A regional roads authority needs a remote-controlled tracked mower for road banks, ditches and flood dykes. Its crews now cut these with hand tools, standing on ground where people slip and where a ride-on mower can roll over. Orchards and solar parks will hire the same machines, so the mower must also pass under low branches and panels.

It is bought by open tender for several depots. Depot fitters will look after it with ordinary tools, and wearing parts must be obtainable for years from more than one source. It works outdoors in wet grass, dust, mud and stones, for up to six hours a day in season. If the engine dies on a bank, nobody should have to climb down to fetch the mower. A stop command or a lost signal must halt everything.

This is a middle-priced product: purchase price counts in the tender, but so do repairs. About 300 will be made a year. The maker is a grounds-machinery firm with machining, welding, sheet, tube and paint shops, and outside suppliers of castings, forgings, mouldings, rubber, springs, heat treatment and electronics.

| Need | Target or limit |
|---|---|
| Cutting width | 800 mm |
| Cutting height, set by remote | at least 30 to 130 mm |
| Petrol engine | 16 hp |
| Drive power | 1 kW per track |
| On-board supply | 24 V |
| Slope, any direction | 40° |
| Speed on the level | at least 3.5 km/h |
| Length × width × height | at most 1,400 × 1,350 × 750 mm |
| Mass | at most 320 kg |
| Mean ground pressure | at most 12 kPa |
| Work at full power on one tank | at least 1 h |
| Drive uphill with engine dead | at least 100 m |
| Radio range | at least 200 m |
| Blade tip speed | at most 96.5 m/s |
| Blades at rest after a stop | within 7 s |

**Design reasoning**

**What the bank asks of the machine**

I start from 250 kg. The pieces add up to an estimated 273 kg, so I size with that: 2.68 kN. Three cases govern:

- Straight up 40°: 2.68 kN × sin 40° = 1.72 kN of pull.
- Tipping over an edge: each track's 1.34 kN rests on its front wheel alone.
- The deck at either end of its lift, on any slope.

**Layout: deck, tracks and engine**

1. **The deck lies between the tracks.** A deck ahead of them would cut the grass before the tracks press it down. But 970 mm of deck plus 1,172 mm of track makes over 2.1 m, against a limit of 1.4 m. Between the tracks, the width adds up to 1,190 mm. The price is a strip of 195 mm on each side that the next pass must cut.

2. **One rotor, not two.** Two rotors of about 410 mm would shorten the deck, but they need two spindles, a longer belt run and some 4,400 rpm for the same tip speed. The length is available, so one 800 mm rotor does it.

3. **The engine rides on the deck.** The cut moves through 130 mm. With the engine on the frame and shafts 159 mm apart, the belts would slant up to 22° and leave their grooves. So engine and generator stand on a folded bridge on the deck and rise with the cutter. The lift then carries an estimated 91 kg.

4. **Electric track drive.** A hydrostatic drive stops with the engine and can leak oil into a ditch. A belt-driven 2.5 kW generator, two 12 V, 20 Ah batteries and two 1 kW gearmotors can still climb when the engine is dead.

**Tracks that climb**

5. **High sprocket, triangular track.** At end-wheel height, 118 mm, a gearbox 128 mm across would leave 54 mm under it. I raise the sprocket to 322 mm, above the deck's rear. Tracks 150 mm wide with 936 mm between end wheels give 2,680 N / (2 × 0.936 × 0.15 m²) = 9.5 kPa.

6. **Torque.** At a pitch radius of 105 mm, 40° needs 1,722 × 0.105 / 2 = 90 N·m a side, about 100 with rolling loss. The motor gives 3.18 × 40 × 0.9 = 114 N·m, enough for 40°; 45° would ask about 109, too near to promise on an estimated mass. Steering may draw 190 N·m. That puts 190 / 0.0125 = 15.2 kN on the shaft's key, or 211 MPa over 24 × 3 mm, so the hub is C45. The gearbox supplier must confirm its bearings for about 3.2 kN of track pull.

7. **Beams.** The front of each track hangs on a beam of 50 × 50 × 4 tube. Over an edge, the front beam bends at the side plates: 1.34 kN × 494 mm / 10 cm³ = 66 MPa in S235. That is the static load; shocks and fatigue at the plates' welds must be worked out before release.

8. **Wheels and tension.** Sixteen PA6-GF30 discs straddle the beams and guide horns. At 2,400 a year of each size, two moulds pay. Each is moulded round a knurled steel hub with a sealed double-row bearing, which takes the horns' side thrust. A spring of about 1.4 kN pushes the front wheels forward. A sleeve stops recoil at 5 mm, so that the track cannot climb the sprocket in reverse.

**Lifting a deck with its engine**

9. **Four bell cranks, not vertical slides.** Slides would jam with mud and clippings. The cranks carry the deck as a parallelogram on greased bushes, with a long link joining each side. At the lowest cut the worst slope asks 893 N × 100 / 62 / 2 = 720 N per actuator. Each gives 1,500 N, and its screw locks itself.

10. **Float.** Each actuator pushes a trunnion between two springs. The short one carries the deck and evens out the sides; the long one lets the deck ride over a hump. At a cut of 154 mm the deck's edges meet the frame before any actuator or pin does.

**Cutter and belts**

11. **Speed.** Pulleys of 100 and 160 mm bring 3,600 rpm down to 2,250: π × 0.8 × 37.5 = 94 m/s at the tips. The cutter gets 31 × 1.6 × 0.96 = 48 N·m, and about 36 while the generator charges fully.

12. **One belt size.** Two XPA 732 belts drive the cutter and a third drives the generator, so a depot stocks one belt. Draw bolts on top of the deck tension the cutter belts.

13. **Spindle.** With 1.2 kN of belt load 35 mm beyond it, the upper 6205 bearing carries 2.1 kN: (14 / 2.1)³ × 10⁶ / 135,000 rev/h = 2,200 h, or some 365 days of six hours.

14. **Guarding.** Steel rims, a slit rubber skirt and a chain curtain surround the blades. The side rims clear the tips by 12 mm.

**Fuel, body and wiring**

15. **Fuel.** The 7.1 L tank stands in the nose with all fittings on top. Its weighted pick-up swings to the lowest corner. Its cradle's rear wall shields it from the engine.

16. **Electrics.** Batteries, driver and relay board sit in a ventilated tail box with drains. Each lead leaves through its own gland. Leads and hoses to the deck hang in bows longer than the lift's travel. A second aerial outside the rear cover backs up the one behind the side window.

17. **Stopping.** The stop button itself breaks the coils of contactor, lift and engine relays. A lost signal does the same through the board. Tracks and lift then halt, but the blades coast on, so the brief's halt of everything is missed until the cutter has its clutch-brake.

**Making 300 a year**

- Frame, deck and cranks: S235, laser-cut, folded or sawn, welded, then powder coated. No press tools.
- Body: DC01 sheet, 1.5 and 2 mm, folded; vent cover sawn from an aluminium extrusion.
- Axles, spindle, hubs and caps: turned; bearing journals ground.
- Blades: 42CrMo4, laser-cut, folded, hardened and ground.
- Bought: engine, generator, gearmotors, actuators, gas springs, tracks, belts, bearings, tank, batteries and control units.

**Assembly and service**

1. Weld and coat the frame; slide on the tensioners.
2. Fit wheels, gearmotors and sprockets.
3. Fit cranks, links, actuators and springs.
4. Build the deck complete with engine and belts, raise it from below and pin it. Only then clamp the crank pivots: their 14 mm holes on M12 bolts let each find its place.
5. Fit tank, electrics, hood, rear cover, lid and side panels.
6. Lever the tracks on with the front wheels drawn back, then set the springs.

The hood gives access to engine and fuel. The rear cover can be laid aside on its wiring loops.

**Check against the brief**

| Target | Verdict |
|---|---|
| Cut 800 mm | met |
| Height 30 to 130 mm | met: 20 to 150; slopes shift it by an estimated 3 down, 6 up |
| 16 hp, 1 kW per track, 24 V | met |
| 40° slope | torque met; sideways tipping met: 581 mm to the outer wheels' faces / tan 40° = 692 mm, higher than the whole machine; tipping lengthwise, grip (0.84 needed) and engine lubrication to be tested |
| 3.5 km/h | met: 4.1 at charging voltage |
| Size | met: 1,224 × 1,190 × 659 mm, over stop button and hinges; up to 15 mm longer as the tracks wear |
| Mass 320 kg | estimated 273; to be weighed |
| Ground pressure | met at that mass: 9.5 kPa |
| 1 h per tank | to be tested: 7.1 L / (11.7 kW × 0.45 L/kWh) = 1.3 h |
| 100 m with engine dead | to be tested: half of 480 Wh at 2 kW lasts 7 min |
| Radio 200 m | to be tested; receiver rated 300 m |
| Tip speed | 94 m/s at 3,600 rpm; to be tested without load, where the governor must hold the engine below 3,680 rpm |
| Blades at rest in 7 s | missed: see the first weak spot |
| Wet, dust, mud, stones | not shown: the relay board needs a protective coating, as the tail box takes in outside air; spray and thrown-stone tests are open |
| Wearing parts from several sources | belts and bearings are standard sizes; second suppliers of tracks and gearmotors are still to be found |
| Ordinary tools | blade and belt bolts take spanners and hex keys; bearings need a press, which depots must confirm they have |
| Price | not costed |

Weak spots, all still open:

- The rotor in the model still has no clutch or brake. It turns whenever the engine does and coasts after a stop, so I count the 7 s as missed. Before release the cutter must get an electric clutch-brake that lets the engine run with the blades still, and that grips whenever its current is cut. Its torque, mass and cost are still open, and so is its room: it must part the cutter's two grooves from the generator's, which has to run on, and the bridge leaves only 97 mm above the deck.
- There is no brake resistor. With full batteries the driver must creep down steep banks, at an estimated 0.8 km/h on 45°. The buyer must say whether that pace will do; if not, a resistor must be added.
- The actuators report no position, so the operator judges the cutting height by eye. Unless the buyer agrees to that, they need position sensors.

design.py (build123d, millimetres) builds the pieces and their assembly, and ends with product, the parts list, where each made piece names the folder of its shop programs. Its other words: bodies: what moves as one, the first standing still; joins: how the copies of a body hold; joints: a tree, each at 0 in the pose drawn; stops: copies that meet at the end of a range; loops: pins that close a linkage; couples: gears, screws, belts and cables; rolls: how it runs on the floor; springs: their two ends; cables: drawn only; order: each copy with the way it comes from, and how far; show: about six seconds of the product at work; along: threaded on before the wire is fixed; yearly: how many are made in a year; spec: the ratings, loads, sizes and flows of such a product; drives: what moves each axis; tools: tool points with their payload. Part 1 of 4:

FILE: design.py
"""Remote-controlled tracked slope mower: 800 mm cut, 16 hp engine, two 1 kW track drives.

x runs to the tail, y to the machine's right, z up; the origin lies on the floor between the end wheels.
A size that ends in _Y is a distance from the middle plane.
"""
from contextlib import contextmanager
from math import acos, atan2, cos, degrees, dist, pi, radians, sin, tan

from build123d import *


# Tracks
TRACK_Y, TRACK_W, TRACK_LINKS = 520, 150, 43
LUG_H, CARCASS, CORD, LUG_ROW = 13, 17, 5, 44  # CORD: the steel cords lie so far out from the inner face
HORN_H, HORN_IN, HORN_OUT, CORE_H, POCKET_D = 25, 10, 28, 8, 11
RUN_Z = LUG_H + CARCASS
SPROCKET, SPROCKET_SEAT, SPROCKET_TEETH, SPROCKET_T, SPROCKET_PHASE = (275, 322), 100, 11, 12, 65

# Wheels
IDLER_D, ROLLER_D, IDLER_X, ROLLER_X = 176, 126, 468, (-100, 170)
IDLER_Z, ROLLER_Z = RUN_Z + IDLER_D / 2, RUN_Z + ROLLER_D / 2
WHEEL_IN, WHEEL_W, WHEEL_WALL, WHEEL_BOSS_D, WHEEL_RIM, WHEEL_RECESS = 33, 28, 4, 84, 11, 7
WHEEL_BEARING = (20, 47, 20.6)  # 3204-2RS: its two rows take the horns' side thrust
WHEEL_BORE = WHEEL_BEARING[1] - 0.02  # N7 in a steel hub, between a lip and a circlip
WHEEL_SEAT, WHEEL_LIP_D, WHEEL_GROOVE = 2, 41, (49.5, 1.85)  # groove to DIN 472
WHEEL_HUB_D, WHEEL_COLLAR, WHEEL_COLLAR_R, WHEEL_HUB_BARE = 54, (57, 6), 0.4, 4  # the knurled collar keys the hub into the moulding
WHEEL_HUB_END = (WHEEL_HUB_D, (WHEEL_W - WHEEL_COLLAR[1]) / 2)
WHEEL_HUB_STEPS = [WHEEL_HUB_END, WHEEL_COLLAR, WHEEL_HUB_END]
SLEEVE_D, SLEEVE_BORE, SLEEVE_L = 28, 20.2, 2 * (WHEEL_IN + WHEEL_SEAT)
AXLE_D, AXLE_L, END_THREAD = WHEEL_BEARING[0] - 0.02, SLEEVE_L + 2 * WHEEL_BEARING[2] - 1, 18  # g6
CAP_D, CAP_T, CAP_NOSE, CAP_BORE = 48, 3, (27, 6.5), 8.5

# Track beams and tensioners
BEAM, BEAM_PLATE_T, BEAM_TOP = 50, 5, 180
LOWER_BEAM_X, UPPER_BEAM_X, END_PLATE_T, OUTRIGGER_X = (-385, 130), (42, 430), 12, (70, 315)
UPPER_BEAM_Z = BEAM_TOP - 2 - BEAM / 2
SLIDE_GAP, TENSION_Z = 1.25, 150  # room for the tube's tolerance, weld shrinkage and two coats
TENSION_TRAVEL, TAKE_UP, RECOIL = 40, 15, 5  # back to free the track, forward as it wears, back under load
STOP_PIN, STOP_PIN_X, STOP_PIN_PLAY = (8, 55), -215, 2  # it stands in a slot of the carrier's floor
BRACKET_X, GUIDE_L, SEAT_PLATE_T = (-290, -182), 100, 6
SKID_X, SKID_RAMP = -428, (40, 30)  # the ramp's length and angle
SPRING_D, SPRING_WIRE, SPRING_COILS, SPRING_L, SPRING_FREE = 36, 5.5, 10, 95, 137  # 1380 N as fitted
SPRING_SEAT = (38, 5, 23, 30)  # flange and its thickness, nose and its length
SEAT_BORE = 12.5  # the seat slides on the rod, and the nut behind it sets the spring
RECOIL_SLEEVE = (22, 16, SEAT_PLATE_T + SPRING_L - SPRING_SEAT[3] - RECOIL)
TENSION_ROD_X, TENSION_ROD_L = -235, 280

# Frame
FRAME_Y, RAIL, RAIL_TOP, RAIL_X = 400, 40, 314, (-502, 190)
CHASSIS_Y, CHASSIS_T, CHASSIS_X = 420, 12, 20
POST, POST_X, TAIL_X, TAIL_Z, REAR_MEMBER_X = 30, 155, 610, 290, 420
RIDGE, HOOD_SLOPE, ROOF_SLOPE, RIDGE_BAR = (60, 646), 13.2, 9.7, (50, 25)
RIDGE_GAP = 3

# Track drives: gearmotor with a 25 mm shaft and a key to DIN 6885
MOTOR, MOTOR_D, MOTOR_END_Y, GEARBOX_D, GEARBOX_W, SNOUT_D, GEARBOX_PCD = (335, 365), 130, 150, 128, 85, 70, 100
MOTOR_RPM, MOTOR_NM, GEAR_RATIO, GEAR_EFFICIENCY = 3000, 3.18, 40, 0.9  # 3 km/h, and 45 degrees uphill within the motors' rating
MOTOR_TOP_RPM = 4100  # 4 km/h on the level, at the charging voltage
SHAFT_D, KEY = 25, (8, 7, 32)
HUB_PILOT, HUB_FLANGE, HUB_BOSS, HUB_NOSE, HUB_PCD = (40, 8), (84, 10), (44, 20), (36, 2), 66
HUB_L = HUB_PILOT[1] + HUB_FLANGE[1] + HUB_BOSS[1] + HUB_NOSE[1]
HUB_Y = TRACK_Y + SPROCKET_T / 2 - HUB_PILOT[1]
END_WASHER = (36, 10.5, 4)

# Deck lift
PIVOT_X, PIVOT_Z = (-377, 31), 345
LINK_ARM, LINK_ANGLE, DECK_ARM, DECK_ANGLE = 82, 92, 100, 5
LUG_T, OUTER_LUG_Y, INNER_LUG_Y = 6, 386, 364
LUG_HOLE = 14  # each pivot shifts 1 either way to suit link and deck, and its bolt then clamps it
CRANK_Y, CRANK_T, CRANK_BOSS, PIVOT_SLEEVE = 326, 8, (32, 23, 40), (19.95, 12.2, 41)
LUG_SPACER = (20, PIVOT_SLEEVE[1], OUTER_LUG_Y - INNER_LUG_Y - LUG_T)
CROSS_TUBE_D, CROSS_TUBE_WALL, CROSS_TUBE_ARM = 25, 2.5, 45
LINK_Y, LINK_SECTION, LINK_OVERHANG, LINK_SLEEVE = 356, (20, 30), 22, (20, 14, 34)
ROD_EYE, ACTUATOR_EYE, ROD_BRACKET_T = (-142, 497), (122, 485), 4
TRUNNION_HOLE, TRUNNION_FLATS, ROD_SCREW = 22, 16, (12, 120)
TRUNNION_D, TRUNNION_L, TRUNNION_BORE = TRUNNION_HOLE - 0.3, LINK_SECTION[0] + 2 * ROD_BRACKET_T, ROD_SCREW[0] + 0.2
ROD_END, FLOAT = 29, 30  # from the trunnion to the actuator's rod; how far the trunnion yields when the deck rides over a hump
# Springs behind and ahead of the trunnion: outer diameter, wire, coils, fitted and free length
BUFFER_SPRING = (19, 3.2, 3.75, ROD_END - TRUNNION_FLATS / 2, 27)
FLOAT_SPRING = (17.5, 2.2, 18, ROD_SCREW[1] - ROD_END - TRUNNION_FLATS / 2, 108)
ASSIST_X, ASSIST_EAR, ASSIST_Y, EYE_W = -306, (-52, 414), 388, 18
GAS_SPRING = (195, 310)  # the hood's: shut and open, between the eyes
ASSIST_SPRING = (193, 313)  # the deck's: weak enough to leave it on its buffer springs on 45 degrees
HANGER_Y, HANGER_T = 317, 8

# Deck and cutter. The rotor has no clutch: it starts and stops with the engine.
DECK_Z, DECK_T, DECK_Y, RIM_T, RIM_BOTTOM, RIM_TOP, FRONT_RIM_BOTTOM = 162, 4, 412, 3, 80, 190, 145
DECK_FRONT = [(-508, DECK_Y), (-518, 285), (-550, 105)]
APRON_X, APRON_Y, REAR_RIM_X = 420, 260, 350
DECK_REAR = [(190, DECK_Y), (345, APRON_Y), (APRON_X, APRON_Y)]
DISCHARGE, DISCHARGE_Z, DISCHARGE_PITCH = (110, 30), 135, 126  # four windows in the rear rim, above the blades
SKIRT_T, SKIRT_BOTTOM, SKIRT_BOLT_Y, SKIRT_BOLT_Z, SKIRT_SLIT_TOP = 5, 70, (78, 225, 368), 176, 160
CUT_D, CUT_Z, CUT_RANGE, SPINDLE_X = 800, 88, (20, 150), -95
RAIL_SPACER_H, DECK_OVERTRAVEL = 80, 4  # pushed so far past the highest cut, the deck stops under the rail spacers
DECK_STOP_Z = DECK_Z + CUT_RANGE[1] - CUT_Z + DECK_OVERTRAVEL
BLADE_ROOT, BLADE_W, BLADE_T, BLADE_BOLT_R, BLADE_BEVEL, BLADE_LAND, HOLDER = 150, 60, 5, (175, 215), 30, 0.5, (480, 60, 10)
BLADE_SET, BLADE_JOGGLE, BLADE_BEND_R = 8, (248, 288), 13  # the set lifts every bolt head above the cut
EDGE_START, EDGE_LEAD, WING = 298, 38, (36, 28, 30)  # the wing: behind the blade's middle, width and angle
SPINDLE_BEARING, BEARING_SPAN, SPINDLE_COLLAR_D = (25, 52, 15), 32, 30  # 6205-2RS
JOURNAL_D, HOUSING_BORE = SPINDLE_BEARING[0] + 0.01, SPINDLE_BEARING[1] - 0.02  # k5, and N7 against the lip
HOUSING_SLIDE, HOUSING_FLOAT = SPINDLE_BEARING[1] + 0.02, 0.3  # H7 above the lower seat: the upper bearing floats between spacer and circlip
BEARING_SPACER = (51.8, 46, BEARING_SPAN - HOUSING_FLOAT)  # between the outer rings
HOUSING_D, HOUSING_FLANGE, HOUSING_PCD, HOUSING_LIP, HOUSING_GROOVE = 70, (116, 10), 94, (46, 3), (55, 2.15)
HOLDER_Z = CUT_Z + BLADE_SET + BLADE_T
HUB_Z = HOLDER_Z + HOLDER[2] - HUB_PILOT[1]
BEARING_Z = HUB_Z + HUB_L
BEARINGS_L = 2 * SPINDLE_BEARING[2] + BEARING_SPAN
HOUSING_L = HOUSING_LIP[1] + BEARINGS_L + 7  # leaves 4.5 behind the groove, to DIN 472
HOUSING_UNDER = DECK_Z - BEARING_Z + HOUSING_LIP[1]
HOUSING_STEPS = [(HOUSING_D, HOUSING_UNDER), HOUSING_FLANGE, (HOUSING_D, HOUSING_L - HOUSING_UNDER - HOUSING_FLANGE[1])]
ENGINE_X, GENERATOR_X, ENGINE_RPM, ENGINE_NM = 64, 288, 3600, 31
ENGINE_SHAFT_D, ENGINE_KEY, ENGINE_PCD = 25.4, (6.35, 6.35, 50), 203.2  # 1 inch crankshaft, 1/4 inch key, 8 inch bolt circle
GENERATOR_SHAFT_D, GENERATOR_KEY, GENERATOR_BOLT = 19, (6, 6, 32), 85
BRIDGE_X, BRIDGE_Z, BRIDGE_Y, BRIDGE_FOOT_Y, BRIDGE_T, BRIDGE_BOLTS = (-55, 345), 263, 125, 185, 4, ((0, 215), 163)
DRAW_Y, DRAW_Z, DRAW_LUG_T, DRAW_GAP = 152, 180, 8, 15  # two draw bolts pull the bridge aft and tension the cutter belts
GUARD_X, GUARD_Z, GUARD_LAP, GUARD_SCREWS = -196, (170.5, 270.5), 50, ((-42, 240), (-17, 240))  # over the spindle pulley
BELT_COVER_SCREWS, NUT_PLATE_T, GENERATOR_EAR_T = ((322, 205), (322, 240)), 8, 16
MUFFLER, MUFFLER_X, MUFFLER_Y, MUFFLER_Z = (100, 190), -226, 165, 368
EXHAUST, EXHAUST_FLANGE_T, EXHAUST_BOLT_R, EXHAUST_ANGLE = (-85, MUFFLER_Y, 308), 5, 26, 45  # the muffler's outlet
PIPE_D, PIPE_WALL, PIPE_R, PIPE_Y, PIPE_Z, PIPE_DIP = 30, 1.5, 60, 285, 195, (320, 110, 20)  # the dip: its start, length and angle
PIPE_FOOT_X, PIPE_FOOT, PIPE_BOLT = 250, (70, 84, 3), (210, 245)
ENGINE_PULLEY_D, SPINDLE_PULLEY_D, GENERATOR_PULLEY_D = 100, 160, 80  # datum diameters
GROOVE_W, GROOVE_DEPTH, GROOVE_RISE, GROOVE_EDGE = 12.7, 13.8, 2.75, 10  # SPA grooves to ISO 4183
GENERATOR_BELT_Z, CUTTER_BELT_Z = 197, (225, 240)  # a belt passes under the engine pulley and over the spindle pulley
BELT_SLACK, BELT_TAKE_UP = 20, 10  # how far the slots let each drive close up and draw apart
PULLEY_Z, PULLEY_TOP, ENGINE_NOSE, GENERATOR_PULLEY_L = GENERATOR_BELT_Z - GROOVE_EDGE, CUTTER_BELT_Z[1] + GROOVE_EDGE, 3, 40
SPINDLE_L = PULLEY_TOP - HUB_Z - 1
SPINDLE_KEY_Z = (HUB_Z + HUB_L / 2, PULLEY_TOP - 21)
CURTAIN_X, CURTAIN_W, CURTAIN_BOLT_Y, CURTAIN_ROW = 392, 500, (-220, -75, 75, 220), 16  # the chains hang so far behind the bolts

# Hood and nose
SKIN_T, HOOD_Y, NOSE_X, NOSE_FLAT_Y, CORNER_X = 1.5, 403, -575, 35, -512
STRIP_H, CORNER_POST_X, CORNER_POST_Z, NOSE_BOTTOM = 38, -478, (284, 312), (306, 345)
HOOD_SLOT_U, HOOD_SLOTS, HOOD_SLOT_W, NOSE_SLOT_U, NOSE_SLOT = -493, ((76, 165), (173, 235)), 10, -521, (3, 40)
STRIP_SCREW_U, STRIP_SCREW_W, STIFFENER_T = (-30, -155, -280, -405, -530), -20, 5
VENT_U, VENT_W, VENT_RIBS, VENT_PITCH, VENT_BASE, VENT_H, VENT_SCREW_Y = -253, 266, 18, 14.6, 3, 15, (-115, 0, 115)
VENT_SLOT, VENT_OPENING = (4, 180), 200
VENT_SCREW_U = (VENT_RIBS - 2) * VENT_PITCH / 2
HINGE_Y, HINGE_W, HINGE_LEAF, HINGE_RISE, HINGE_SCREWS = 193, 50, 40, 7, (26, 13)
LAMP_Y, LAMP_Z, LAMP, LAMP_TILT = 280, 441, (130, 30), 5
STRUT_FOOT, STRUT_HEAD, STRUT_Y, STRUT_PLATE_T = (39, 565), (-183, 563), 294, 4
LATCH, LATCH_PIN, LATCH_T, LATCH_SWING = (-410, 514), (-420, 417), 3, 30
LATCH_STOP, LATCH_STOP_R, LATCH_STOP_ANGLE = (3, 12), 11, -105  # a pin in a curved slot ends the swing both ways
CORNER_STRIP, CORNER_STRIP_Y, CORNER_STRIP_Z, CORNER_SCREW_Z = (26, 200), 388.5, 409, 335
BUFFER_X, BUFFER_Y, BUFFER_H = -490, 380, 10

# Tail
PANEL_T, ARCH, ARCH_R, SIDE_WINDOW, SIDE_VENT_X, SIDE_VENT_Z = 2, (322, 340), 130, (420, 504, 28, 16), (476, 564), range(390, 471, 16)
LID_U, LID_FLANGE, LID_SCREW_U, LID_SCREW_W = (55, 408), 28, (112, 249, 386), -16
LID_STRIP_U, LID_STRIP, PULL_U, PULL = 175, (10, 630), 330, (44, 104)
RAIL_SLEEVE, LEDGE = (10, 6), (15, 720)
LID_GAP, SIDE_SEAL = 3, (495, 25, 5)  # a sponge strip along each roof rail fills the gap beside lid and rear cover
LAP_U, LAP_Y = 363, 363  # the rear cover runs on under the lid, past the bulkhead
SPLASH_Y, SPLASH_W = FRAME_Y - 5, 45
PANEL_SCREWS = ((POST_X, 345), (TAIL_X - POST / 2, 335))
COVER_SCREWS = [(s * (FRAME_Y - POST / 2), z) for s in (-1, 1) for z in (360, 490)] + [(0, 308)]
BULKHEAD_X, TRAY_T, TRAY_LIP, DRAIN = 425, 2, 28, (8, 590, 330)  # drain holes: size, x and y
WALL_X, FLOOR_Z = BULKHEAD_X + TRAY_T, TAIL_Z + TRAY_T
BATTERY, BATTERY_RAIL, STRAP_W, STRAP_T, STRAP_FOOT = (77, 181, 167), (15, 300), 25, 1.5, 24
PAD, PAD_GAP, END_PAD, STRAP_PLAY = (15, 300, 10), 7, (STRAP_W, 100, 4), 3  # sponge pads take up the tolerance of batteries and tank
BATTERY_X, BATTERY_Y = WALL_X + BATTERY[0] / 2, BATTERY[1] / 2
BATTERY_POST, BATTERY_STRAP_X = (26, 72), BATTERY_X - 15  # the strap keeps 21 from the posts
BOARD, BOARD_R, BOARD_Z, BOARD_HOLES, STANDOFF_H = (180, 80, 1.6), 2, 522, ((170, 56), 70), 10
# Where the board's terminals and headers lie from its middle
BOARD_PLUGS = {"supply": (-73, -31), "left lift": (-55, -31), "right lift": (-41, -31), "stop": (-16, -31), "contactor": (-2, -31), "lamps": (15, -31),
               "engine": (47, -31), "fan": (72, -31), "receiver": (-46, 33), "driver": (42, 33), "panel": (66, 33)}
# One gland for each lead that leaves the box: y and thread. M32 grips 13 to 19, M20 6 to 12, M12 3 to 6.5
GLANDS, GLAND_Z = {"aerial": (-340, 12), "left lift": (-305, 12), "receiver": (-275, 12), "left motor": (-232, 32), "starter": (-185, 20), "return": (-148, 20),
                   "engine": (-113, 12), "generator": (130, 32), "lamps": (178, 12), "right motor": (232, 32), "right lift": (305, 12)}, 530
GLAND_NUTS = {12: (17, 5), 20: (26, 6), 32: (41, 7)}  # across flats and height
# Units on the bulkhead: middle (y, z), width, height, depth, terminals
UNITS = {"Motor driver": (290, 390, 140, 140, 55, 5), "Rectifier": (-318, 356, 86, 80, 60, 3), "Equaliser": (-312, 470, 70, 40, 24, 1),
         "Contactor": (-240, 450, 60, 50, 60, 3), "Fuse holder": (-241, 345, 60, 60, 70, 7), "Receiver": (-378, 504, 30, 46, 16, 0)}
# Controls and aerial on the rear cover, in 22 mm holes: y, z
CONTROLS = {"Aerial": (-320, 500), "Stop button": (-240, 500), "Main switch": (-150, 500), "Start button": (-80, 500),
            "Overvoltage switch": (-10, 500), "Generator lamp": (60, 500), "Battery gauge": (130, 500)}
FAN, FAN_SIZE, FAN_HOLES = (275, 420), 120, 105

# Fuel tank: 7.1 litres, upright in the nose, with all its fittings on top
TANK, TANK_WALL, TANK_X, TANK_STRAP_X, SHELF_T, SHELF_LIP = (112, 400, 175), 2.5, -484, -25, 2, (60, 340)
FILLER, PICK_UP, ROLL_OVER, PORT_X, PORT_Z, VENT_Z = (22, -130), (25, 0), (25, -50), 45, TANK[2] + 13, TANK[2] + 6
TANK_Z, PICK_UP_Z, PICK_UP_REACH = RAIL_TOP + SHELF_T, TANK_WALL + 10, 100

# Fasteners to ISO 4017, 4032, 4035, 10511, 7380, 7379 and 7089. What has no locknut, jam nut or lock washer is set with thread-locker.
PITCH = {3: 0.5, 4: 0.7, 5: 0.8, 6: 1, 8: 1.25, 10: 1.5, 12: 1.75}
CLEAR = {3: 3.4, 4: 4.5, 5: 5.5, 6: 6.6, 8: 9, 10: 11, 12: 13}
HEXAGON = {4: (7, 2.8, 3.2, 5), 6: (10, 4, 5.2, 7), 8: (13, 5.3, 6.8, 9.2), 10: (16, 6.4, 8.4, 11.4), 12: (18, 7.5, 10.8, 14.4)}  # across flats, head, nut, locknut
BUTTON = {3: (5.7, 1.65), 4: (7.6, 2.2), 5: (9.5, 2.75), 6: (10.5, 3.3)}
SHOULDER = {8: (13, 5.5, 6, 11), 10: (16, 7, 8, 13), 12: (18, 9, 10, 16)}  # head, its height, thread, its length
CLINCH = {4: (5.4, 7.9), 5: (6.4, 8.7)}
RIVET_NUT, WELD_NUT = (7, 11.5), (17, 8)
WASHER = {6: (12, 6.4, 1.6), 8: (16, 8.4, 1.6), 10: (20, 10.5, 2), 12: (24, 13, 2.5)}
LOCK_WASHER = {8: (13.5, 8.7, 2.5), 10: (16.6, 10.7, 2.5)}

LEFT, RIGHT = -1, 1
SIDES = {LEFT: "left", RIGHT: "right"}
UP, DOWN, AFT, FORE = (0, 0, 1), (0, 0, -1), (1, 0, 0), (-1, 0, 0)
LOW = (Align.CENTER, Align.CENTER, Align.MIN)
HOOD = Plane((RIDGE[0], 0, RIDGE[1]), (cos(radians(HOOD_SLOPE)), 0, sin(radians(HOOD_SLOPE))), (-sin(radians(HOOD_SLOPE)), 0, cos(radians(HOOD_SLOPE))))
ROOF = Plane((RIDGE[0], 0, RIDGE[1]), (cos(radians(ROOF_SLOPE)), 0, -sin(radians(ROOF_SLOPE))), (sin(radians(ROOF_SLOPE)), 0, cos(radians(ROOF_SLOPE))))


# ---------------------------------------------------------------- places worked out from the sizes
def polar(r, angle, about=(0, 0)):
    return about[0] + r * cos(radians(angle)), about[1] + r * sin(radians(angle))


def bolt_circle(d, about=(0, 0)):
    return [polar(d / 2, 45 + 90 * k, about) for k in range(4)]


def corners(w, h):
    return [(a * w / 2, b * h / 2) for a in (-1, 1) for b in (-1, 1)]


def less(p, q):
    return p[0] - q[0], p[1] - q[1]


def hood_z(x, depth=0):
    return RIDGE[1] - (RIDGE[0] - x) * tan(radians(HOOD_SLOPE)) - depth / cos(radians(HOOD_SLOPE))


def roof_z(x, depth=0):
    return RIDGE[1] - (x - RIDGE[0]) * tan(radians(ROOF_SLOPE)) - depth / cos(radians(ROOF_SLOPE))


def on(plane, u, y, w=0):
    """A place on the hood or the roof: u along the slope from the ridge, w above the skin."""
    return tuple(plane.from_local_coords((u, y, w)))


def in_hood(x, z):
    p = HOOD.to_local_coords(Vector(x, 0, z))
    return p.X, p.Z


def shifted(points, gap):
    """An open line moved to its left by gap."""
    turns = [degrees(atan2(b[1] - a[1], b[0] - a[0])) for a, b in zip(points, points[1:])]
    out = []
    for p, a, b in zip(points, turns[:1] + turns, turns + turns[-1:]):
        half = ((b - a + 180) % 360 - 180) / 2
        out.append(polar(gap / cos(radians(half)), a + half + 90, p))
    return out


def along(points, y):
    """Where a plan line passes y, and the angle of its left normal there."""
    a, b = next((a, b) for a, b in zip(points, points[1:]) if min(a[1], b[1]) <= y <= max(a[1], b[1]))
    return (a[0] + (b[0] - a[0]) * (y - a[1]) / (b[1] - a[1]), y), degrees(atan2(b[1] - a[1], b[0] - a[0])) + 90


def face_plane(points, y, z):
    """The plane of an upright wall that follows a plan line, looking to the line's left."""
    (x, y), normal = along(points, y)
    return Plane((x, y, z), (*polar(1, normal + 90), 0), (*polar(1, normal), 0))


def lift_pose(cut_z):
    """The cranks' turn from the pose as drawn, and the actuators' length, at a cutting height."""
    turn = 90 - degrees(acos((DECK_PIN[1] + cut_z - CUT_Z) / DECK_ARM)) - DECK_ANGLE
    dx, dz = less(polar(LINK_ARM, LINK_ANGLE + turn), LINK_PIN)
    return turn, dist((ROD_EYE[0] + dx, ROD_EYE[1] + dz), ACTUATOR_EYE)


def hood_opening():
    """The hood rises until its gas springs stand fully open."""
    a, b = dist(HINGE, STRUT_FOOT), dist(HINGE, STRUT_HEAD)
    shut, wide = (degrees(acos((a * a + b * b - c * c) / (2 * a * b))) for c in (dist(STRUT_FOOT, STRUT_HEAD), GAS_SPRING[1]))
    return wide - shut


LINK_PIN, DECK_PIN = polar(LINK_ARM, LINK_ANGLE), polar(DECK_ARM, DECK_ANGLE)
LINK_X, LINK_Z, LINK_SPAN = PIVOT_X[0] + LINK_PIN[0], PIVOT_Z + LINK_PIN[1], PIVOT_X[1] - PIVOT_X[0]
HINGE = (RIDGE[0], RIDGE[1] + HINGE_RISE)
FRONT_LINE = [(x, -y) for x, y in DECK_FRONT] + DECK_FRONT[::-1]
NOSE_LINE = [(CORNER_X, SKIN_T - HOOD_Y), (NOSE_X, -NOSE_FLAT_Y), (NOSE_X, NOSE_FLAT_Y), (CORNER_X, HOOD_Y - SKIN_T)]
TRACK_WHEELS = [((-IDLER_X, IDLER_Z), IDLER_D / 2), ((IDLER_X, IDLER_Z), IDLER_D / 2), (SPROCKET, SPROCKET_SEAT)]
LINK_PITCH = 2 * pi * (SPROCKET_SEAT + CORD) / SPROCKET_TEETH
INSIDE_Y = FRAME_Y - POST
LATCH_STOP_AT = polar(LATCH_STOP_R, LATCH_STOP_ANGLE, LATCH)


# ---------------------------------------------------------------- sketches that several pieces share
def holes(d, *places):
    with Locations(*places):
        Circle(d / 2, mode=Mode.SUBTRACT)


def outline(points, r=0):
    """A polygon with its corners rounded to r."""
    with BuildSketch() as sketch:
        with BuildLine():
            Polyline(*points, close=True)
        make_face()
        if r:
            fillet(sketch.vertices(), r)
    return sketch.sketch


def wrapped(circles, grow=0):
    """What a band encloses that is drawn round circles (middle, radius), listed anticlockwise."""
    normals = [degrees(atan2(q[1] - p[1], q[0] - p[0]) - acos((r - s) / dist(p, q))) for (p, r), (q, s) in zip(circles, circles[1:] + circles[:1])]
    with BuildSketch() as sketch:
        with BuildLine():
            for k, (p, r) in enumerate(circles):
                come, go, (q, s) = normals[k - 1], normals[k], circles[(k + 1) % len(circles)]
                ThreePointArc(*[polar(r + grow, come + (go - come) % 360 * f, p) for f in (0, 0.5, 1)])
                Line(polar(r + grow, go, p), polar(s + grow, go, q))
        make_face()
    return sketch.sketch


def folded(points, t, r):
    """The section of a folded sheet that lies to the left of a line, with inner bend radius r."""
    other = shifted(points, t)
    with BuildSketch() as sketch:
        add(outline(points + other[::-1]))
        for a, b, c, d in zip(points, points[1:], points[2:], other[1:]):
            to_left = (b[0] - a[0]) * (c[1] - b[1]) > (b[1] - a[1]) * (c[0] - b[0])
            for corner, radius in ((b, r + t * to_left), (d, r + t * (not to_left))):
                fillet(sketch.vertices().sort_by_distance((*corner, 0))[0], radius)
    return sketch.sketch


def half_section(points):
    """Radii and heights, upright for a revolve about z."""
    return Plane.XZ * outline(points)


def stepped(bore, *steps, edge=0.5):
    """The half section of a round piece: its bore, then diameter and length step by step, with chamfered ends."""
    points, z = [], 0
    for d, length in steps:
        points += [(d / 2, z), (d / 2, z + length)]
        z += length
    first, last, b = points[0][0], points[-1][0], bore / 2
    outer = [(first - edge, 0), (first, edge), *points[1:-1], (last, z - edge), (last - edge, z)]
    return half_section(outer + ([(b + edge, z), (b, z - edge), (b, edge), (b + edge, 0)] if bore else [(0, z), (0, 0)]))


def tube_section(w, h, wall):
    """Hollow section to EN 10219, across x."""
    with BuildSketch(Plane.YZ) as sketch:
        RectangleRounded(w, h, wall + 1)
        RectangleRounded(w - 2 * wall, h - 2 * wall, 1, mode=Mode.SUBTRACT)
    return sketch.sketch


def keyway_top(shaft_d, key):
    """How far from the axis a hub's keyway reaches: DIN 6885, and ASME B17.1 for the inch key."""
    return shaft_d / 2 + {8: 3.3, 6: 2.8, 6.35: 2.9}[key[0]]


def key_floor(shaft_d, key):
    return keyway_top(shaft_d, key) - key[1] - 0.3


def keyway(shaft_d, key):
    with BuildSketch() as sketch:
        Rectangle(keyway_top(shaft_d, key), key[0], align=(Align.MIN, Align.CENTER))
    return sketch.sketch


def key_seat(shaft_d, key, z):
    with BuildSketch(Plane.YZ.offset(key_floor(shaft_d, key))) as sketch:
        with Locations((0, z)):
            SlotOverall(key[2], key[0], rotation=90)
    return sketch.sketch


def blind_hole(d, z, way):
    """The half section of a tapped hole in a shaft's end, with the tap drill running on."""
    core, deep = (d - PITCH[d]) / 2, END_THREAD + 4 * PITCH[d]
    return half_section([(r, z + way * h) for r, h in ((0, 0), (d / 2, 0), (d / 2, END_THREAD), (core, END_THREAD), (core, deep), (0, deep + 0.6 * core))])


def tube(w, h, wall, length, mitre=0):
    """A sawn length along x from 0; its far end may be mitred about y."""
    with BuildPart() as piece:
        extrude(tube_section(w, h, wall), length + (h if mitre else 0), dir=AFT)
        if mitre:
            split(bisect_by=Plane((length, 0, 0), z_dir=(1, 0, -tan(radians(mitre)))), keep=Keep.BOTTOM)
    return piece.part


def ring(d, bore, length, edge=0.5):
    with BuildPart() as piece:
        revolve(stepped(bore, (d, length), edge=edge) if edge else half_section([(bore / 2, 0), (d / 2, 0), (d / 2, length), (bore / 2, length)]))
    return piece.part


def plate(shape, t, *bores):
    """A flat piece on z = 0; each bore is a diameter and its places."""
    with BuildPart() as piece:
        with BuildSketch():
            add(shape)
            for d, *where in bores:
                holes(d, *where)
        extrude(amount=t)
    return piece.part


def rectangle(w, h, r=0):
    return outline([(-w / 2, -h / 2), (w / 2, -h / 2), (w / 2, h / 2), (-w / 2, h / 2)], r)


def ear(r, foot, drop):
    """An upright lug, round about its eye, on a straight foot so far below."""
    with BuildSketch() as sketch:
        add(wrapped([((0, 0), r), ((foot[0] + 1, -drop - 1), 1), ((foot[1] - 1, -drop - 1), 1)]))
        split(bisect_by=Plane((0, -drop, 0), z_dir=(0, 1, 0)))
    return sketch.sketch


# ---------------------------------------------------------------- frame
def make_rail():
    return tube(RAIL, RAIL, 3, RAIL_X[1] - RAIL_X[0])


def make_front_member():
    return tube(RAIL, RAIL, 3, 2 * (FRAME_Y - RAIL))


def make_rear_member():
    return tube(RAIL, RAIL, 3, 2 * CHASSIS_Y)


def make_rail_spacer():
    """Lies between rail and chassis plate; its underside is the deck's upper stop"""
    return tube(CHASSIS_Y - FRAME_Y, RAIL_SPACER_H, 3, RAIL_X[1] - CHASSIS_X)


def make_chassis_plate():
    """Joins rail, rear member and track beam, and carries the gearmotor. Its origin is the sprocket's axis."""
    foot, (front, rear) = UPPER_BEAM_Z - BEAM / 2 - 8, OUTRIGGER_X
    edge = [(CHASSIS_X, RAIL_TOP + 6), (CHASSIS_X, 200), (front - 35, foot), (front + 35, foot), (front + 70, 205), (rear - 70, 205), (rear - 35, foot),
            (rear + 35, foot), (REAR_MEMBER_X + 30, 240), (REAR_MEMBER_X + 30, 298), (340, 392), (240, 392), (RAIL_X[1], RAIL_TOP + 6)]
    return plate(outline([less(p, SPROCKET) for p in edge], 8), CHASSIS_T, (SNOUT_D + 0.4, (0, 0)), (CLEAR[10], *bolt_circle(GEARBOX_PCD)))


def make_outrigger():
    return tube(BEAM, BEAM, 4, TRACK_Y - BEAM / 2 - BEAM_PLATE_T - CHASSIS_Y - CHASSIS_T)


def make_lower_beam():
    with BuildPart() as beam:
        extrude(tube_section(BEAM, BEAM, 4), LOWER_BEAM_X[1] - LOWER_BEAM_X[0], dir=AFT)
        with BuildSketch(Plane.XZ):
            with Locations((ROLLER_X[0] - LOWER_BEAM_X[0], 0)):
                Circle(SLEEVE_D / 2 + 0.1)
        extrude(amount=BEAM, both=True, mode=Mode.SUBTRACT)
        with Locations((STOP_PIN_X - LOWER_BEAM_X[0], 0)):
            Cylinder(STOP_PIN[0] / 2, BEAM, mode=Mode.SUBTRACT)
    return beam.part


def make_upper_beam():
    return tube(BEAM, BEAM, 3, UPPER_BEAM_X[1] - UPPER_BEAM_X[0])


def make_beam_plate():
    """Side of the rear beam, arched between its two wheels. Its origin is the rear axle."""
    front, bottom, arch = UPPER_BEAM_X[0] - END_PLATE_T - 4, ROLLER_Z - BEAM / 2 - 3, UPPER_BEAM_Z - BEAM / 2 - 3
    edge = [(front, bottom), (ROLLER_X[1] + 40, bottom), (ROLLER_X[1] + 95, arch), (IDLER_X - 80, arch), (IDLER_X - 30, IDLER_Z - 30),
            (IDLER_X + 30, IDLER_Z - 30), (IDLER_X + 30, IDLER_Z + 25), (UPPER_BEAM_X[1] + 10, BEAM_TOP), (front, BEAM_TOP)]
    rear = (IDLER_X, IDLER_Z)
    return plate(outline([less(p, rear) for p in edge], 6), BEAM_PLATE_T, (SLEEVE_D + 0.3, (0, 0), less((ROLLER_X[1], ROLLER_Z), rear)))


def make_end_plate():
    """Closes the upper beam; the tension rod screws into it."""
    low, high = ROLLER_Z + BEAM / 2 - TENSION_Z, UPPER_BEAM_Z + BEAM / 2 - TENSION_Z
    return plate(outline([(-BEAM / 2, low), (BEAM / 2, low), (BEAM / 2, high), (-BEAM / 2, high)]), END_PLATE_T, (12, (0, 0)))


def make_axle_sleeve():
    return ring(SLEEVE_D, SLEEVE_BORE, SLEEVE_L)


def make_outer_lug():
    with BuildSketch() as shape:
        add(ear(18, (-24, 24), PIVOT_Z - RAIL_TOP))
        add(outline([(0, RAIL_TOP - PIVOT_Z), (72, RAIL_TOP - PIVOT_Z), (72, 0), (0, 18)]))
        fillet(shape.vertices().sort_by_distance((72, 0, 0))[0], 12)
    return plate(shape.sketch, LUG_T, (LUG_HOLE, (0, 0)))


def make_inner_lug():
    return plate(ear(18, (-24, 24), PIVOT_Z - RAIL_TOP), LUG_T, (LUG_HOLE, (0, 0)))


def make_assist_ear():
    return plate(ear(11, (-18, 18), ASSIST_EAR[1] - RAIL_TOP), LUG_T, (6, (0, 0)))


def make_keeper():
    return plate(ear(10, (-14, 14), LATCH_PIN[1] - RAIL_TOP), LUG_T, (6, (0, 0)))


def make_post():
    with BuildPart() as post:
        add(tube(POST, POST, 2, roof_z(POST_X, POST) - RAIL_TOP, ROOF_SLOPE))
        add([wall_hole(PANEL_SCREWS[0][1] - RAIL_TOP, (0, s, 0)) for s in SIDES], mode=Mode.SUBTRACT)
    return post.part


def wall_hole(x, way):
    """A hole for a rivet nut, from a post's axis out through one wall."""
    return Solid.make_cylinder(RIVET_NUT[0] / 2, POST, Plane((x, 0, 0), z_dir=way))


def make_tail_post():
    foot = TAIL_Z + POST
    with BuildPart() as post:
        add(tube(POST, POST, 2, roof_z(TAIL_X - POST / 2, POST) - foot, ROOF_SLOPE))
        add([wall_hole(PANEL_SCREWS[1][1] - foot, (0, s, 0)) for s in SIDES], mode=Mode.SUBTRACT)
        add([wall_hole(z - foot, DOWN) for _, z in COVER_SCREWS[:2]], mode=Mode.SUBTRACT)
    return post.part


def make_tail_rail():
    return tube(POST, POST, 2, TAIL_X - REAR_MEMBER_X + RAIL / 2 - 5)


ROOF_RAIL_L = (TAIL_X - on(ROOF, RIDGE_GAP, 0, -POST / 2)[0]) / cos(radians(ROOF_SLOPE))


def make_roof_rail():
    with BuildPart() as rail:
        add(tube(POST, POST, 2, ROOF_RAIL_L, -ROOF_SLOPE))
        with BuildSketch(Plane.XZ):
            with Locations(*[(u - RIDGE_GAP, LID_SCREW_W + POST / 2) for u in LID_SCREW_U]):
                Circle(RAIL_SLEEVE[0] / 2 + 0.1)
        extrude(amount=POST, both=True, mode=Mode.SUBTRACT)
    return rail.part


def make_rail_sleeve():
    """Keeps the roof rail from being crushed by a lid screw"""
    return ring(*RAIL_SLEEVE, POST, 0)


def hinge_screws():
    return [s * HINGE_Y + k * HINGE_SCREWS[1] for s in SIDES for k in (-1, 1)]


def make_ridge_bar():
    with BuildPart() as bar:
        extrude(tube_section(*RIDGE_BAR, 3), 2 * INSIDE_Y, dir=AFT)
        with BuildSketch():
            with Locations(*[(INSIDE_Y + y, RIDGE_GAP + RIDGE_BAR[0] / 2 - HINGE_SCREWS[0]) for y in hinge_screws()]):
                Circle(RIVET_NUT[0] / 2)
        extrude(amount=RIDGE_BAR[1], mode=Mode.SUBTRACT)
    return bar.part


def make_actuator_lug():
    reach = POST_X + POST / 2 - 6 - ACTUATOR_EYE[0]
    return plate(outline([(-13, -10), (reach, -32), (reach, 32), (-13, 10)], 6), CRANK_T, (8, (0, 0)))


def make_strut_hanger():
    top = [less(on(ROOF, RIDGE_GAP + u, 0, -RIDGE_BAR[1])[::2], STRUT_FOOT) for u in (RIDGE_BAR[0] - 4, 4)]
    return plate(outline([(-14, 4), (-10, -12), (10, -12), *top]), STRUT_PLATE_T, (6, (0, 0)))


def strap_screws(span):
    return [s * (span / 2 + STRAP_T + STRAP_FOOT - 8) for s in (-1, 1)]


def make_tank_shelf():
    """A cradle on the front member; its tall rear wall shields the tank from engine and muffler"""
    x, half = TANK[0] / 2 + 1 + SHELF_T, TANK_SPAN / 2 + STRAP_T + STRAP_FOOT + 2
    with BuildPart() as shelf:
        extrude(Plane.XZ * folded([(-x, SHELF_LIP[0]), (-x, 0), (x, 0), (x, TANK[2])], SHELF_T, SHELF_T), half, both=True)
        with Locations(*[(-x, s * half) for s in SIDES]):
            Box(26, 2 * half - SHELF_LIP[1], SHELF_LIP[0], align=LOW, mode=Mode.SUBTRACT)
        with Locations(*[(TANK_STRAP_X, y) for y in strap_screws(TANK_SPAN)]):
            Cylinder(CLINCH[5][0] / 2, SHELF_T, align=LOW, mode=Mode.SUBTRACT)
    return shelf.part


def unit_screws(name):
    """Where a unit's flange is screwed down, from its middle."""
    w, h = UNITS[name][2:4]
    return corners(w - 16, h + 26) if w > 80 else [(0, -h / 2 - 13), (0, h / 2 + 13)]


def board_holes():
    return [p for span in BOARD_HOLES[0] for p in corners(span, BOARD_HOLES[1])]


BATTERY_SPAN, TANK_SPAN, BULKHEAD_TOP = 2 * (BATTERY[1] + STRAP_PLAY), TANK[1] + 2 * STRAP_PLAY, roof_z(BULKHEAD_X, 7.5)


def make_lid_ledge():
    return tube(LEDGE[0], LEDGE[0], 1.5, LEDGE[1])


def make_splash_plate():
    """Shuts the electrical box where the side panel's arch and window reach past the bulkhead."""
    top = [(x, roof_z(WALL_X + x, POST + 0.5) - TAIL_Z - POST) for x in (SPLASH_W, 0)]
    return plate(outline([(0, 0), (SPLASH_W, 0), *top]), TRAY_T)


def make_battery_rail():
    return tube(BATTERY_RAIL[0], BATTERY_RAIL[0], 1.5, BATTERY_RAIL[1])


def make_tray():
    """Bulkhead and floor of the electrical box. Its origin is the middle of the outer corner between the two"""
    depth, top = TAIL_X - BULKHEAD_X, BULKHEAD_TOP - TAIL_Z
    wing, floor_y = (POST + 2, roof_z(WALL_X, POST + 1) - TAIL_Z), INSIDE_Y
    half = [(floor_y, 0), (floor_y, wing[0]), (FRAME_Y - 0.5, wing[0]), (FRAME_Y - 0.5, wing[1]), (floor_y - 6, wing[1]), (floor_y - 6, top)]
    with BuildPart() as tray:
        extrude(Plane.XZ * folded([(0, top), (0, 0), (depth, 0), (depth, TRAY_LIP)], TRAY_T, TRAY_T), FRAME_Y, both=True)
        extrude(Plane.YZ * outline(half + [(-y, z) for y, z in half[::-1]]), depth, dir=AFT, mode=Mode.INTERSECT)
        with BuildSketch(Plane.YZ.shift_origin((0, 0, -TAIL_Z))):
            for y, d in GLANDS.values():
                with Locations((y, GLAND_Z)):
                    Circle(d / 2 + 0.2)
            with Locations(*[(y + a, z + b) for name, (y, z, *_) in UNITS.items() for a, b in unit_screws(name)]):
                Circle(CLINCH[4][0] / 2)
            with Locations(*[(y, BOARD_Z + z) for y, z in board_holes()]):
                Circle(2.1)
        extrude(amount=TRAY_T, mode=Mode.SUBTRACT)
        with Locations(*[(BATTERY_STRAP_X - BULKHEAD_X, y, 0) for y in strap_screws(BATTERY_SPAN)]):
            Cylinder(CLINCH[5][0] / 2, 3 * TRAY_T, mode=Mode.SUBTRACT)
        with Locations(*[(DRAIN[1] - BULKHEAD_X, s * DRAIN[2], 0) for s in SIDES]):
            Cylinder(DRAIN[0] / 2, 3 * TRAY_T, mode=Mode.SUBTRACT)
        with Locations((depth, 0, COVER_SCREWS[-1][1] - TAIL_Z)):
            Cylinder(CLINCH[5][0] / 2, 3 * TRAY_T, rotation=(0, 90, 0), mode=Mode.SUBTRACT)
    return tray.part


# ---------------------------------------------------------------- running gear
CARRIER_W = BEAM + 2 * SLIDE_GAP
GUIDE_Z = (ROLLER_Z - CARRIER_W / 2 - BEAM_PLATE_T, ROLLER_Z + CARRIER_W / 2)


def make_carrier_cheek():
    """Side of the idler carrier. Its origin is the front axle."""
    bottom, top, axle = GUIDE_Z[0] - 2, BEAM_TOP + 2, (-IDLER_X, IDLER_Z)
    edge = [(-IDLER_X - 28, IDLER_Z - 22), (SKID_X - 2, bottom), (BRACKET_X[1] + 2, bottom), (BRACKET_X[1] + 2, top), (BRACKET_X[0], top),
            (BRACKET_X[0], IDLER_Z + 26), (-IDLER_X - 28, IDLER_Z + 26)]
    return plate(outline([less(p, axle) for p in edge], 4), BEAM_PLATE_T, (SLEEVE_D + 0.3, (0, 0)))


def make_guide_plate():
    return plate(rectangle(GUIDE_L, CARRIER_W), BEAM_PLATE_T)


def make_skid_plate():
    """Floor of the idler carrier. Horns that a stone lifts meet its ramp and slide under it"""
    line = [polar(SKID_RAMP[0], 180 - SKID_RAMP[1]), (0, 0), (BRACKET_X[1] - SKID_X, 0)]
    with BuildPart() as skid:
        extrude(Plane.XZ * folded(line, BEAM_PLATE_T, BEAM_PLATE_T), CARRIER_W / 2, both=True)
        with BuildSketch():
            with Locations((STOP_PIN_X - SKID_X + (TAKE_UP - TENSION_TRAVEL) / 2 + STOP_PIN_PLAY, 0)):
                SlotCenterToCenter(TENSION_TRAVEL + TAKE_UP, STOP_PIN[0] + 2 * STOP_PIN_PLAY)
        extrude(amount=BEAM_PLATE_T, mode=Mode.SUBTRACT)
    return skid.part


def make_seat_plate():
    w, low, high = CARRIER_W / 2, GUIDE_Z[1] - TENSION_Z, BEAM_TOP - BEAM_PLATE_T - TENSION_Z
    return plate(outline([(-w, low), (w, low), (w, high), (-w, high)]), SEAT_PLATE_T, (RECOIL_SLEEVE[0] + 0.3, (0, 0)))


def coil(d, wire, coils, fitted, free):
    return ring(d, d - 2 * wire, fitted, 0)


def make_track_spring():
    return coil(SPRING_D, SPRING_WIRE, SPRING_COILS, SPRING_L, SPRING_FREE)


def make_spring_seat():
    with BuildPart() as seat:
        revolve(stepped(SEAT_BORE, SPRING_SEAT[:2], SPRING_SEAT[2:]))
    return seat.part


def make_recoil_sleeve():
    """Centres the spring and takes the track's pull in reverse. The recoil frees 10 of track, half of what a core bar needs to climb a tooth"""
    return ring(*RECOIL_SLEEVE, 0)


def make_axle():
    with BuildPart() as axle:
        revolve(stepped(0, (AXLE_D, AXLE_L), edge=1))
        for z, way in ((0, 1), (AXLE_L, -1)):
            revolve(blind_hole(8, z, way), mode=Mode.SUBTRACT)
    return axle.part


def make_hub_cap():
    with BuildPart() as cap:
        revolve(stepped(CAP_BORE, (CAP_D, CAP_T), CAP_NOSE))
    return cap.part


def make_wheel_hub():
    seat, clip, (groove_d, groove_w) = WHEEL_BORE / 2, WHEEL_SEAT + WHEEL_BEARING[2], WHEEL_GROOVE
    with BuildPart() as hub:
        revolve(stepped(WHEEL_LIP_D, *WHEEL_HUB_STEPS))
        roots = hub.edges().filter_by(GeomType.CIRCLE).filter_by(lambda e: abs(e.radius - WHEEL_HUB_D / 2) < 0.1)
        fillet(roots.filter_by_position(Axis.Z, 1, WHEEL_W - 1), WHEEL_COLLAR_R)
        revolve(half_section([(0, WHEEL_SEAT), (seat, WHEEL_SEAT), (seat, clip), (groove_d / 2, clip), (groove_d / 2, clip + groove_w), (seat, clip + groove_w),
                              (seat, WHEEL_W - 0.5), (seat + 0.5, WHEEL_W), (0, WHEEL_W)]), mode=Mode.SUBTRACT)
    return hub.part


def wheel(d):
    """A disc that is moulded round its steel hub, and ribbed on its inner side at z = 0."""
    r, w, t, boss, slope = d / 2, WHEEL_W, WHEEL_WALL, WHEEL_BOSS_D / 2, tan(radians(1))
    floor, bore, rim, hub_end = w - WHEEL_RECESS, WHEEL_HUB_D / 2, r - WHEEL_RIM, WHEEL_HUB_BARE
    hub = bore + t
    face = [(r, 0), (r - (w - 1.5) * slope, w - 1.5), (r - 2, w), (rim, w), (rim - 2, floor), (boss + 2, floor), (boss, w)]
    back = [(hub, hub_end), (hub + w * slope, w - t), (boss - t + 1, w - t), (boss - 1, floor - t), (rim + 1, floor - t), (rim + t - 1, w - t), (r - t - w * slope, w - t), (r - t + 0.4, 0)]
    with BuildPart() as disc:
        with BuildSketch(Plane.YZ.offset(hub - 1)) as rib:
            Polygon((-1, hub_end + 2), (1, hub_end + 2), (1.35, w - 2), (-1.35, w - 2), align=None)
        with PolarLocations(0, 8):
            add(extrude(rib.sketch, r - hub - 1.5, mode=Mode.PRIVATE))
        revolve(half_section([(rim + 1, w), (rim - 1, floor - 2), (boss + 1, floor - 2), (boss - 1, w)]), mode=Mode.SUBTRACT)
        with BuildSketch(Plane.XZ) as section:
            add(outline(face + [(bore + 2, w), (bore + 1.5, w - 1), (bore, w - 1), (bore, hub_end)] + back))
            fillet([section.vertices().sort_by_distance((*p, 0))[0] for p in face[3:] + back[1:-1]], 1.2)
        revolve()
        add(make_wheel_hub(), mode=Mode.SUBTRACT)
    return disc.part

def make_end_wheel():
    return wheel(IDLER_D)


def make_roller():
    return wheel(ROLLER_D)


def make_sprocket():
    """Each gullet seats a core bar of the track, and each tooth enters the pocket between two bars."""
    root, tip = SPROCKET_SEAT - CORE_H, SPROCKET_SEAT + POCKET_D - 2
    with BuildPart() as sprocket:
        with BuildSketch():
            Circle(tip)
            with PolarLocations(0, SPROCKET_TEETH):
                add(outline([(root, -8), (tip + 8, -27), (tip + 8, 27), (root, 8)], 4), mode=Mode.SUBTRACT)
            with PolarLocations(0, 4):
                add(outline([(47, -19), (66, -38), (79, 0), (66, 38), (47, 19)], 7), mode=Mode.SUBTRACT)
            holes(HUB_PILOT[0] + 0.3, (0, 0))
            holes(8, *bolt_circle(HUB_PCD))
        extrude(amount=SPROCKET_T)
    return sprocket.part


def make_drive_hub():
    """Keyed hub of the two sprockets and of the blade holder."""
    with BuildPart() as hub:
        revolve(stepped(SHAFT_D + 0.02, HUB_PILOT, HUB_FLANGE, HUB_BOSS, HUB_NOSE))
        extrude(keyway(SHAFT_D, KEY), HUB_L, mode=Mode.SUBTRACT)
        with Locations(*bolt_circle(HUB_PCD)):
            Cylinder(CLEAR[8] / 2, HUB_L, align=LOW, mode=Mode.SUBTRACT)
    return hub.part


def make_end_washer():
    return ring(*END_WASHER, 0)


def make_track():
    """Bought. Drawn in its own plane with z across: carcass, two staggered rows of lugs, core bars with guide horns, tooth pockets."""
    crown = [(-8, -22), (-3, -22), (3, -7), (15, -4), (15, 4), (4, 8), (2, 22), (-7, 22), (-7, 0), (-12, -22), (-8, -22)]
    with BuildPart() as lug:
        loft([Pos(0, 0, -4) * outline(shifted(crown, -6)[1:-1]), Pos(0, 0, LUG_H) * outline(crown[1:-1])], ruled=True)
    with BuildPart() as core:
        extrude(Plane.XZ * outline([(-8, 2), (-8, 0), (-5, -CORE_H), (5, -CORE_H), (8, 0), (8, 2)]), HORN_IN, both=True)
        for s in SIDES:
            with BuildSketch(Plane.XY.offset(2)):
                with Locations((0, s * (HORN_IN + HORN_OUT) / 2)):
                    Rectangle(26, HORN_OUT - HORN_IN + 1)
            with BuildSketch(Plane.XY.offset(-HORN_H)):
                with Locations((0, s * (HORN_IN + HORN_OUT) / 2)):
                    Rectangle(10, 8)
            loft(ruled=True)
    cord = wrapped(TRACK_WHEELS, CORD).faces()[0].outer_wire()
    first = cord.param_at_point((*polar(SPROCKET_SEAT + CORD, SPROCKET_PHASE, SPROCKET), 0))

    def link(k, rise):
        """The place of link k, with z pointing out of the loop."""
        share = (first + k / TRACK_LINKS) % 1
        ahead = cord.tangent_at(share)
        out = ahead.cross(Vector(UP))
        return Location(Plane(cord.position_at(share) + out * (rise - CORD), ahead, out))

    with BuildPart() as track:
        extrude(wrapped(TRACK_WHEELS, CARCASS) - wrapped(TRACK_WHEELS), TRACK_W / 2, both=True)
        extrude(wrapped(TRACK_WHEELS, CARCASS + 1) - wrapped(TRACK_WHEELS, CARCASS - 1), 1, both=True, mode=Mode.SUBTRACT)
        with Locations(*[link(k + 0.5, POCKET_D / 2 - 2) for k in range(TRACK_LINKS)]):
            Box(38, 16, POCKET_D + 4, mode=Mode.SUBTRACT)
        with Locations(*[link(k, 0) for k in range(TRACK_LINKS)]):
            add(core.part)
        with Locations(*[link(k + half / 2, CARCASS) * Rot(0, 0, 180 * half) * Pos(0, -LUG_ROW) for k in range(TRACK_LINKS) for half in (0, 1)]):
            add(lug.part)
        split(bisect_by=Plane((0, 0, 0), z_dir=(0, 1, 0)))  # the floor flattens the lugs that run onto it
    return track.part


def make_gearmotor():
    """Bought. The mounting face is z = 0 and the shaft points to +z; the motor lies along +x from it"""
    offset_x, length = dist(MOTOR, SPROCKET), CHASSIS_Y - MOTOR_END_Y
    with BuildPart() as case:
        extrude(wrapped([((0, 0), GEARBOX_D / 2), ((offset_x, 0), MOTOR_D / 2 + 3)]), -GEARBOX_W)
        fillet(case.edges().group_by(Axis.Z)[0], 6)
        revolve(stepped(0, (SNOUT_D, 45), (SNOUT_D - 16, 15), edge=1))
        with Locations((offset_x, 0, -length)):
            add(revolve(stepped(0, (MOTOR_D - 24, 40), (MOTOR_D, 14), (MOTOR_D - 14, length - GEARBOX_W - 68), (MOTOR_D, 16), edge=2), mode=Mode.PRIVATE))
            with PolarLocations(MOTOR_D / 2 - 5, 18):
                with Locations((0, 0, 54)):
                    Box(8, 4, length - GEARBOX_W - 68, align=LOW)
        Cylinder(15.1, 120, mode=Mode.SUBTRACT)
        with Locations(*gearbox_holes()):
            Cylinder(5, 44, mode=Mode.SUBTRACT)
    return case.part


MOTOR_ANGLE = degrees(atan2(*less(MOTOR, SPROCKET)[::-1]))


def gearbox_holes():
    """Two square patterns, so that one unit serves both sides."""
    return [polar(GEARBOX_PCD / 2, s * (45 - MOTOR_ANGLE) + 90 * k) for k in range(4) for s in (-1, 1)]


def make_gearmotor_shaft():
    reach = HUB_Y - CHASSIS_Y
    with BuildPart() as shaft:
        revolve(half_section([(0, -59.9), (15, -59.9), (15, reach), (SHAFT_D / 2, reach), (SHAFT_D / 2, reach + HUB_L - 1.5), (SHAFT_D / 2 - 1, reach + HUB_L - 0.5), (0, reach + HUB_L - 0.5)]))
        extrude(key_seat(SHAFT_D, KEY, reach + HUB_L / 2), KEY[1], mode=Mode.SUBTRACT)
        revolve(blind_hole(10, reach + HUB_L - 0.5, -1), mode=Mode.SUBTRACT)
    return shaft.part


# ---------------------------------------------------------------- deck lift
def make_crank():
    with BuildPart() as crank:
        with BuildSketch():
            for pin in (LINK_PIN, DECK_PIN):
                add(wrapped([((0, 0), 24), (pin, 16)]))
            holes(CRANK_BOSS[0] + 0.3, (0, 0))
            holes(10, LINK_PIN)
            holes(14, DECK_PIN)
        extrude(amount=CRANK_T)
    return crank.part


def make_crank_boss():
    return ring(*CRANK_BOSS)


def make_cross_tube():
    return ring(CROSS_TUBE_D, CROSS_TUBE_D - 2 * CROSS_TUBE_WALL, 2 * CRANK_Y, 0)


def make_lug_spacer():
    return ring(*LUG_SPACER)


def make_pivot_sleeve():
    return ring(*PIVOT_SLEEVE)


def make_lift_link():
    with BuildPart() as link:
        extrude(tube_section(*LINK_SECTION, 2), LINK_SPAN + 2 * LINK_OVERHANG, dir=AFT)
        with BuildSketch(Plane.XZ):
            with Locations((LINK_OVERHANG, 0), (LINK_OVERHANG + LINK_SPAN, 0), (LINK_OVERHANG + ASSIST_X - LINK_X, 0)):
                Circle(LINK_SLEEVE[0] / 2 + 0.1)
        extrude(amount=LINK_SECTION[0], both=True, mode=Mode.SUBTRACT)
    return link.part


def make_link_sleeve():
    return ring(*LINK_SLEEVE)


ASSIST_BOSS_L = ASSIST_Y - EYE_W / 2 - 1 - (LINK_Y - LINK_SECTION[0] / 2)


def make_assist_boss():
    with BuildPart() as boss:
        revolve(stepped(0, (LINK_SLEEVE[0], ASSIST_BOSS_L)))
        revolve(blind_hole(6, ASSIST_BOSS_L, -1), mode=Mode.SUBTRACT)
    return boss.part


def make_rod_bracket():
    return plate(ear(17, (-22, 22), ROD_EYE[1] - LINK_Z + 6), ROD_BRACKET_T, (TRUNNION_HOLE, (0, 0)))


def make_trunnion():
    """Turns in the link's two brackets, and slides on the actuator's screw between two springs, which sit on its flats."""
    with BuildPart() as trunnion:
        revolve(stepped(0, (TRUNNION_D, TRUNNION_L)))
        with Locations(*[(s * (TRUNNION_FLATS + TRUNNION_D) / 2, 0, TRUNNION_L / 2) for s in (-1, 1)]):
            Box(TRUNNION_D, TRUNNION_D, LINK_SECTION[0], mode=Mode.SUBTRACT)
        with Locations((0, 0, TRUNNION_L / 2)):
            Cylinder(TRUNNION_BORE / 2, TRUNNION_D, rotation=(0, 90, 0), mode=Mode.SUBTRACT)
    return trunnion.part


def make_buffer_spring():
    """Carries what the gas spring leaves of the deck's weight, and evens out the two actuators."""
    return coil(*BUFFER_SPRING)


def make_float_spring():
    return coil(*FLOAT_SPRING)


def make_actuator():
    """Bought. Rear eye at the origin with its pin along y, tube along +x, motor above it."""
    with BuildPart() as case:
        extrude(Plane.XZ * wrapped([((0, 0), 11), ((10, 0), 11)]), 5.5, both=True)
        extrude(Plane.YZ.offset(15) * wrapped([((0, 0), 20), ((0, 39), 20)]), 41)
        with BuildSketch(Plane.YZ.offset(56)):
            RectangleRounded(36, 34, 6)
            with Locations((-18, 0), (18, 0)):
                Rectangle(4, 8, mode=Mode.SUBTRACT)
        extrude(amount=84)
        with BuildSketch(Plane.YZ.offset(140)):
            RectangleRounded(38, 37, 6)
        extrude(amount=6)
        with Locations(Plane.YZ.offset(56) * Pos(0, 39)):
            add(revolve(stepped(0, (38, 82), (18, 7), edge=1.5), mode=Mode.PRIVATE))
        with Locations(Plane.YZ.offset(17)):
            Cylinder(9.55, 140, align=LOW, mode=Mode.SUBTRACT)
        Cylinder(5.05, 20, rotation=(90, 0, 0), mode=Mode.SUBTRACT)
    return case.part


def make_actuator_rod():
    """The trunnion is the origin; the rod runs back along -x from its tapped, hexagonal end."""
    with BuildPart() as rod:
        with Locations(Plane.YZ.offset(-190)):
            add(revolve(stepped(0, (19, 190 - ROD_END), edge=1), mode=Mode.PRIVATE))
        extrude(Plane.YZ.offset(-ROD_END) * hexagon(22), 9, dir=FORE)
        with Locations(Plane.YZ):
            add(revolve(blind_hole(10, -ROD_END, -1), mode=Mode.PRIVATE), mode=Mode.SUBTRACT)
    return rod.part


def gas_spring_eye():
    with BuildSketch(Plane.XZ) as sketch:
        add(wrapped([((0, 0), 8), ((16, 0), 6)]))
        holes(8.1, (0, 0))
    return sketch.sketch


def make_gas_spring(shut, wide):
    """Bought. Eye at the origin, tube along +x; the rod's piston stops in it at both ends."""
    with BuildPart() as case:
        extrude(gas_spring_eye(), EYE_W / 2, both=True)
        with Locations(Plane.YZ.offset(17)):
            add(revolve(stepped(0, (18, 148), edge=2), mode=Mode.PRIVATE))
        with Locations(Plane.YZ.offset(24)):
            Cylinder(7, wide - shut + 8, align=LOW, mode=Mode.SUBTRACT)
            Cylinder(4.05, 150, align=LOW, mode=Mode.SUBTRACT)
    return case.part


def make_gas_spring_rod(shut):
    """Eye at the origin, rod along +x."""
    with BuildPart() as rod:
        extrude(gas_spring_eye(), EYE_W / 2, both=True)
        with Locations(Plane.YZ.offset(12)):
            add(revolve(stepped(0, (8, shut - 44), (13.9, 8)), mode=Mode.PRIVATE))
    return rod.part


# ---------------------------------------------------------------- deck and cutter
def bridge_bolts():
    return [(x, s * BRIDGE_BOLTS[1]) for x in BRIDGE_BOLTS[0] for s in SIDES]
